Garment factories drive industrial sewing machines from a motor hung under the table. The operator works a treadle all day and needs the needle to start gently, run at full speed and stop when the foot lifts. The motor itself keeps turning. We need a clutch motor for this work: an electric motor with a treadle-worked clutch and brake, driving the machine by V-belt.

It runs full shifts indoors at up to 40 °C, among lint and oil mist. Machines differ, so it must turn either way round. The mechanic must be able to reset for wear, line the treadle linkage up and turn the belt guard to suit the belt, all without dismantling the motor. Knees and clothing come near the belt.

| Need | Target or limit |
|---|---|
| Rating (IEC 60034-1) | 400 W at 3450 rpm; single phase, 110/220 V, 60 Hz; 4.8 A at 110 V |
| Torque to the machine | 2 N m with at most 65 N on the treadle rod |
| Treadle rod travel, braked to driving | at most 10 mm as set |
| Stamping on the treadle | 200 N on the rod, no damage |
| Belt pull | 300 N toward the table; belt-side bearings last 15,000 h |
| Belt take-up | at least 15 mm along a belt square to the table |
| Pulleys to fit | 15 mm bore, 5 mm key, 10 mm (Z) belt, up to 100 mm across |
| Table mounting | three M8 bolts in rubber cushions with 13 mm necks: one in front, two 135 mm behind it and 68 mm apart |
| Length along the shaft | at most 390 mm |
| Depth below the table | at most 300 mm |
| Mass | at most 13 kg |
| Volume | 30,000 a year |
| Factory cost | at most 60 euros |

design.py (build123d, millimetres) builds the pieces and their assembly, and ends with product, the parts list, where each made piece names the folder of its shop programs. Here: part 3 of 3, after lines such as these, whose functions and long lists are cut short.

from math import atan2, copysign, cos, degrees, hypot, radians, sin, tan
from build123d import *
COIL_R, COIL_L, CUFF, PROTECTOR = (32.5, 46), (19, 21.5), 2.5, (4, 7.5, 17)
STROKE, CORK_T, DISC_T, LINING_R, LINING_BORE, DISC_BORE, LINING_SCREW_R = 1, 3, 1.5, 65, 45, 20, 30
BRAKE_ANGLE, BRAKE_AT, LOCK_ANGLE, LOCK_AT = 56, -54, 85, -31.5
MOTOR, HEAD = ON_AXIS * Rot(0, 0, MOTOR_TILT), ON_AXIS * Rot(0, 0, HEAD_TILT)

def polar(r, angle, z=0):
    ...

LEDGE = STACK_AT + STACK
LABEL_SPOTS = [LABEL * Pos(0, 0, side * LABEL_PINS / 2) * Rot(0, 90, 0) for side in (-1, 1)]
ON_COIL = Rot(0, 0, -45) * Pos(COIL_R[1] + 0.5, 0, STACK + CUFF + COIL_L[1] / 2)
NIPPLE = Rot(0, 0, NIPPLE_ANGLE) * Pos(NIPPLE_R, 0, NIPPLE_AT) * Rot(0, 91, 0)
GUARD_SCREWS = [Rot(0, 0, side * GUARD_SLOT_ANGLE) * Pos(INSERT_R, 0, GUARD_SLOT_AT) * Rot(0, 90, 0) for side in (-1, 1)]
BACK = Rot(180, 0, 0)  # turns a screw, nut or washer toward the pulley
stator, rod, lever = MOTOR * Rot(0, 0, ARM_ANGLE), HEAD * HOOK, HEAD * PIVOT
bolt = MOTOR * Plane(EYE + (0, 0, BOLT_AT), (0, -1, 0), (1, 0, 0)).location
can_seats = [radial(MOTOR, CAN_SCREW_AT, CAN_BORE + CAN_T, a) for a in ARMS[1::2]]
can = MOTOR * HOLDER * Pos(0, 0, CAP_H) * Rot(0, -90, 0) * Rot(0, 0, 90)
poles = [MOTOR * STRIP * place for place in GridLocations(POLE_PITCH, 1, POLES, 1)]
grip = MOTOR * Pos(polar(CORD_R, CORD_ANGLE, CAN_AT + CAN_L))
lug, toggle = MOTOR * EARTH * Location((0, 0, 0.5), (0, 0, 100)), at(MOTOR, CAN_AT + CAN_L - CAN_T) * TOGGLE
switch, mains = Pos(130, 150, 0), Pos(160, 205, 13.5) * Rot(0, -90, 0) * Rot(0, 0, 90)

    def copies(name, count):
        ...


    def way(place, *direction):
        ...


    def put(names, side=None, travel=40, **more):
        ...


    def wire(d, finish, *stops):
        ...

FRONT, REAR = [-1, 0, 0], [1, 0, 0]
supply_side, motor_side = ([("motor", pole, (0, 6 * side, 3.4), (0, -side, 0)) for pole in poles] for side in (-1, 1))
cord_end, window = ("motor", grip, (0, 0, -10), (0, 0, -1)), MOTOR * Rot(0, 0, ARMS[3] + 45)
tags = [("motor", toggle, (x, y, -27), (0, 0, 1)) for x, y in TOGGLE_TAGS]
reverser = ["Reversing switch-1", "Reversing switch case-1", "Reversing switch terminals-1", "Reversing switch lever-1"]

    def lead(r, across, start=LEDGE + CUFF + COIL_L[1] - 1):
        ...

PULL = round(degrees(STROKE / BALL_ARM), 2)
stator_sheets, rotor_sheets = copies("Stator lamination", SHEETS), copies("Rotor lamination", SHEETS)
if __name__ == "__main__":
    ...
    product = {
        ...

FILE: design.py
        # Live is on pole 0, neutral on 4, and the thermal protector lies from 0 to 1. The main winding's halves lie from 1 to 3 and from 2 to 4.
        # The capacitor leads from 1 to the reversing switch, which lays the auxiliary winding either way round between it and pole 3.
        # Links from 1 to 2 and from 3 to 4 give 110 V; one link from 2 to 3 in their place gives 220 V.
        "cables": [  # mains cord, its three cores, the windings' six leads, the protector's, capacitor's and switch's, and the links
            wire(7.8, "black rubber", ("base", mains, (0, 0, 46), (0, 0, 1)), ("base", switch, (-20, 25, 12), (0, -1, 0))),
            wire(7.8, "black rubber", ("base", switch, (20, -25, 12), (0, -1, 0)), ("motor", grip, (0, 0, 8), (0, 0, -1)), cord_end),
            wire(2.4, "black plastic", cord_end, supply_side[0]),
            wire(2.4, "white plastic", cord_end, supply_side[4]),
            wire(2.4, "green plastic", cord_end, ("motor", lug, (13, 0, 2.1), (-1, 0, 0))),
            *[wire(2, f"{colour} plastic", *lead(COIL_R[0] + 2.2 * k, -4), motor_side[k]) for k, colour in enumerate(("red", "orange", "grey", "blue"), 1)],
            *[wire(2, "yellow plastic", *lead(COIL_R[0] + 3 + k, 4), tags[k]) for k in (1, 4)],
            *[wire(2, "white plastic", *lead(COIL_R[1] + 1.3, 4 * k - 2, LEDGE + COIL_L[1]), motor_side[k]) for k in (0, 1)],
            *[wire(2, "red plastic", ("motor", can, (tag, 3.5, 78), (0, 0, 1)), end) for tag, end in ((8, tags[0]), (-8, supply_side[1]))],
            wire(2, "grey plastic", (*tags[3][:3], (0, 0, -1)), supply_side[3]),
            *[wire(2, "black plastic", (*tags[a][:3], (0, 0, -1)), tags[b]) for a, b in ((0, 5), (3, 2))],
            *[wire(2, "black plastic", ("motor", poles[k], (0, -6, 3.4), (0, -1, 0)), supply_side[k + 1]) for k in (1, 3)],
        ],
        "order": [
            {"group": "stator", "steps": [  # riveted on a mandrel in its bore, then lined and wound
                put(stator_sheets[0]), *[put(sheet, REAR, 10) for sheet in stator_sheets[1:]], put(copies("Stack rivet", 4), REAR, 60), put("Slot liners-1", REAR, 60),
                put("Stator windings-1", in_place="wound"), put("Thermal protector-1", way(stator * ON_COIL, 1, 0, 0), 20)]},

            {"group": "rotor", "steps": [  # the sheets are blanked to size and stacked on a skewed mandrel, and the cage is cast through them; balancing is left out
                put(rotor_sheets[0]), *[put(sheet, REAR, 10) for sheet in rotor_sheets[1:]], put("Rotor cage-1", REAR, 10), put("Rotor shaft-1", REAR, 120),
                put(["Rotor bearing inner-1", "Rotor bearing outer-1"], FRONT), put(["Rotor bearing inner-2", "Rotor bearing outer-2"], REAR)]},
            {"group": "flywheel", "steps": [put("Flywheel-1"), put("Fan-1", REAR), put(copies("Fan lock washer", 4), REAR), put(copies("Fan screw", 4), REAR)]},  # balancing is left out
            {"group": "slide", "steps": [
                put("Sleeve-1"), put("Circlip-1", FRONT), put("Circlip-2", REAR), put(["Clutch bearing inner-1", "Clutch bearing outer-1"], FRONT), put("Clutch shaft-1", FRONT, 90),
                put("Spacer-1", REAR, 80), put(["Clutch bearing inner-2", "Clutch bearing outer-2"], REAR, 45), put("Shim-1", REAR), put(["Key-2", "Key-3"], way(HEAD, 1, 0, 0), 10),
                put("Clutch plate-1", REAR), put("Hub lock washer-2", REAR), put("Hub nut-2", REAR), put("Lining disc-1", REAR), put("Cork lining-1", REAR),
                put(copies("Lining lock washer", 4), REAR), put(copies("Lining screw", 4), REAR)]},
            {"group": "lever", "steps": [put("Lever-1"), put("Ball stud-1", way(HEAD, -1, 0, 0), 20)]},
            {"group": "brake bolt", "steps": [put("Brake bolt-1"), put("Brake nut-1", REAR)]},
            {"group": "inner guard", "steps": [put("Inner guard-1"), *[put(f"Guard insert-{k}", way(HEAD * place), 10) for k, place in enumerate(GUARD_SCREWS, 1)]]},
            {"group": "head", "steps": [  # the slide goes in greased, and is topped up through the nipple until grease shows at the ball
                put("Clutch cover-1"), put("Grease nipple-1", way(HEAD * NIPPLE), 15), put("Brake shoe-1", REAR), put("Brake pad-1", REAR), put("@slide", REAR, 140), put("@brake bolt", FRONT, 60),
                put("Locking screw-1", way(HEAD, *polar(1, LOCK_ANGLE))), put("Spring rod-1", way(lever), 30),
                put("@lever", path=[way(HEAD, 6, 0, 0), way(rod, 0, 0, 100), way(HEAD, 60, 0, 0)]), put("Lever pin-1", way(lever), 60), put(copies("Lever clip", 2), FRONT, 25),
                put("Spring-1", way(rod), 75), put("Spring cup-1", way(rod)), put("Wing nut-1", way(rod)),
                put("@inner guard", FRONT, 50), *[put(copies(name, 2), FRONT) for name in ("Inner guard washer", "Inner guard lock washer", "Inner guard screw")],
                put("Pulley-1", FRONT, 45), put("Hub lock washer-3", FRONT), put("Pulley nut-1", FRONT), put("Outer guard-1", FRONT, 55),
                *[put(f"Outer guard screw-{k}", way(HEAD * place), 20) for k, place in enumerate(GUARD_SCREWS, 1)]]},
            {"group": "rear cover", "steps": [put("Rear cover-1"), put(reverser, path=[way(toggle, 0, 0, -13), way(toggle, 5, 0, -20)]),
                                             put("Switch nut-1", path=[way(toggle, 0, 0, 12), way(toggle, -5, 0, 20)])]},
            {"group": "motor", "steps": [
                put("Housing-1"), put("@stator", FRONT, 130), put(copies("Stator lock washer", 4), FRONT, 60), put(copies("Stator screw", 4), FRONT, 120), put("@rotor", FRONT, 140),
                put("Wave washer-1", FRONT), put("Centre bracket-1", FRONT, 45), put(copies("Bracket lock washer", 3), FRONT), put(copies("Bracket screw", 3), FRONT),
                put("Key-1", path=[way(MOTOR, 4, 0, 0), [-30, 0, 0]]), put("@flywheel", FRONT), put("Hub lock washer-1", FRONT), put("Hub nut-1", FRONT), put("@head", FRONT, 150),
                *[put(copies(name, 3), FRONT, 22) for name in ("Clip", "Clip washer", "Clip lock washer", "Clip screw")],
                *[put(f"Earth {name}-1", REAR) for name in ("washer", "lug", "lock washer", "screw")], put(["Terminal strip-1", "Terminal tubes-1", "Terminal screws-1"], REAR), put(copies("Strip screw", 2), REAR),
                put("Capacitor holder-1", REAR), put(copies("Holder lock washer", 2), REAR, 50), put(copies("Holder screw", 2), REAR, 50),
                put(["Capacitor-1", "Capacitor terminals-1"], way(can), 15), put("Capacitor washer-1", way(can * BACK)), put("Capacitor nut-1", way(can * BACK)),
                put("@rear cover", REAR, 70), *[put(f"Rear cover {name}-{k}", way(seat), 15) for k, seat in enumerate(can_seats, 1) for name in ("washer", "screw")], put("Cord grip-1", REAR),
                put("Rating plate-1", way(MOTOR * LABEL_SPOTS[0]), 8), put(copies("Plate rivet", 2), way(MOTOR * LABEL_SPOTS[0]), 8)]},
            put("Base-1"), put("Tension bolt-1", REAR, 45), put("Tension nut-2", way(bolt), 80), put("Tension washer-2", way(bolt), 80), put("@motor", way(bolt), 80),
            put("Hinge pin-1", REAR, 80), put(copies("Hinge clip", 2), [0, 0, 1], 15), put("Tension washer-1", way(bolt), 50), put("Tension lock washer-1", way(bolt), 50), put("Tension nut-1", way(bolt), 50),
            put(["Switch box-1", "Mains plug-1"], [0, 0, 1]),
        ],
        "show": [{"move": {"rotor": -720}, "seconds": 1.2, "steady": True}, {"move": {"treadle": PULL, "rotor": -1080}, "seconds": 0.6, "steady": True},
                 {"move": {"rotor": -2520, "pulley": -1440}, "seconds": 2.4, "steady": True}, {"move": {"treadle": 0, "rotor": -2880}, "seconds": 0.6, "steady": True},
                 {"move": {"lock nut": 2880, "tension": 2880}, "seconds": 1.2}],
        "spec": {"volts": 110, "watts": 400, "size": [350, None, 250], "grams": 11800,
                 "work": [{"drive": "treadle", "by": "foot", "out": "clutch", "travel": STROKE, "newtons": 120}],
                 "loads": [{"joint": "treadle", "newtons": 200}, {"joint": "pulley", "newton_metres": 2.2}, {"on": "Pulley-1", "newtons": 300, "way": [0, 0, -1]}]},
    }
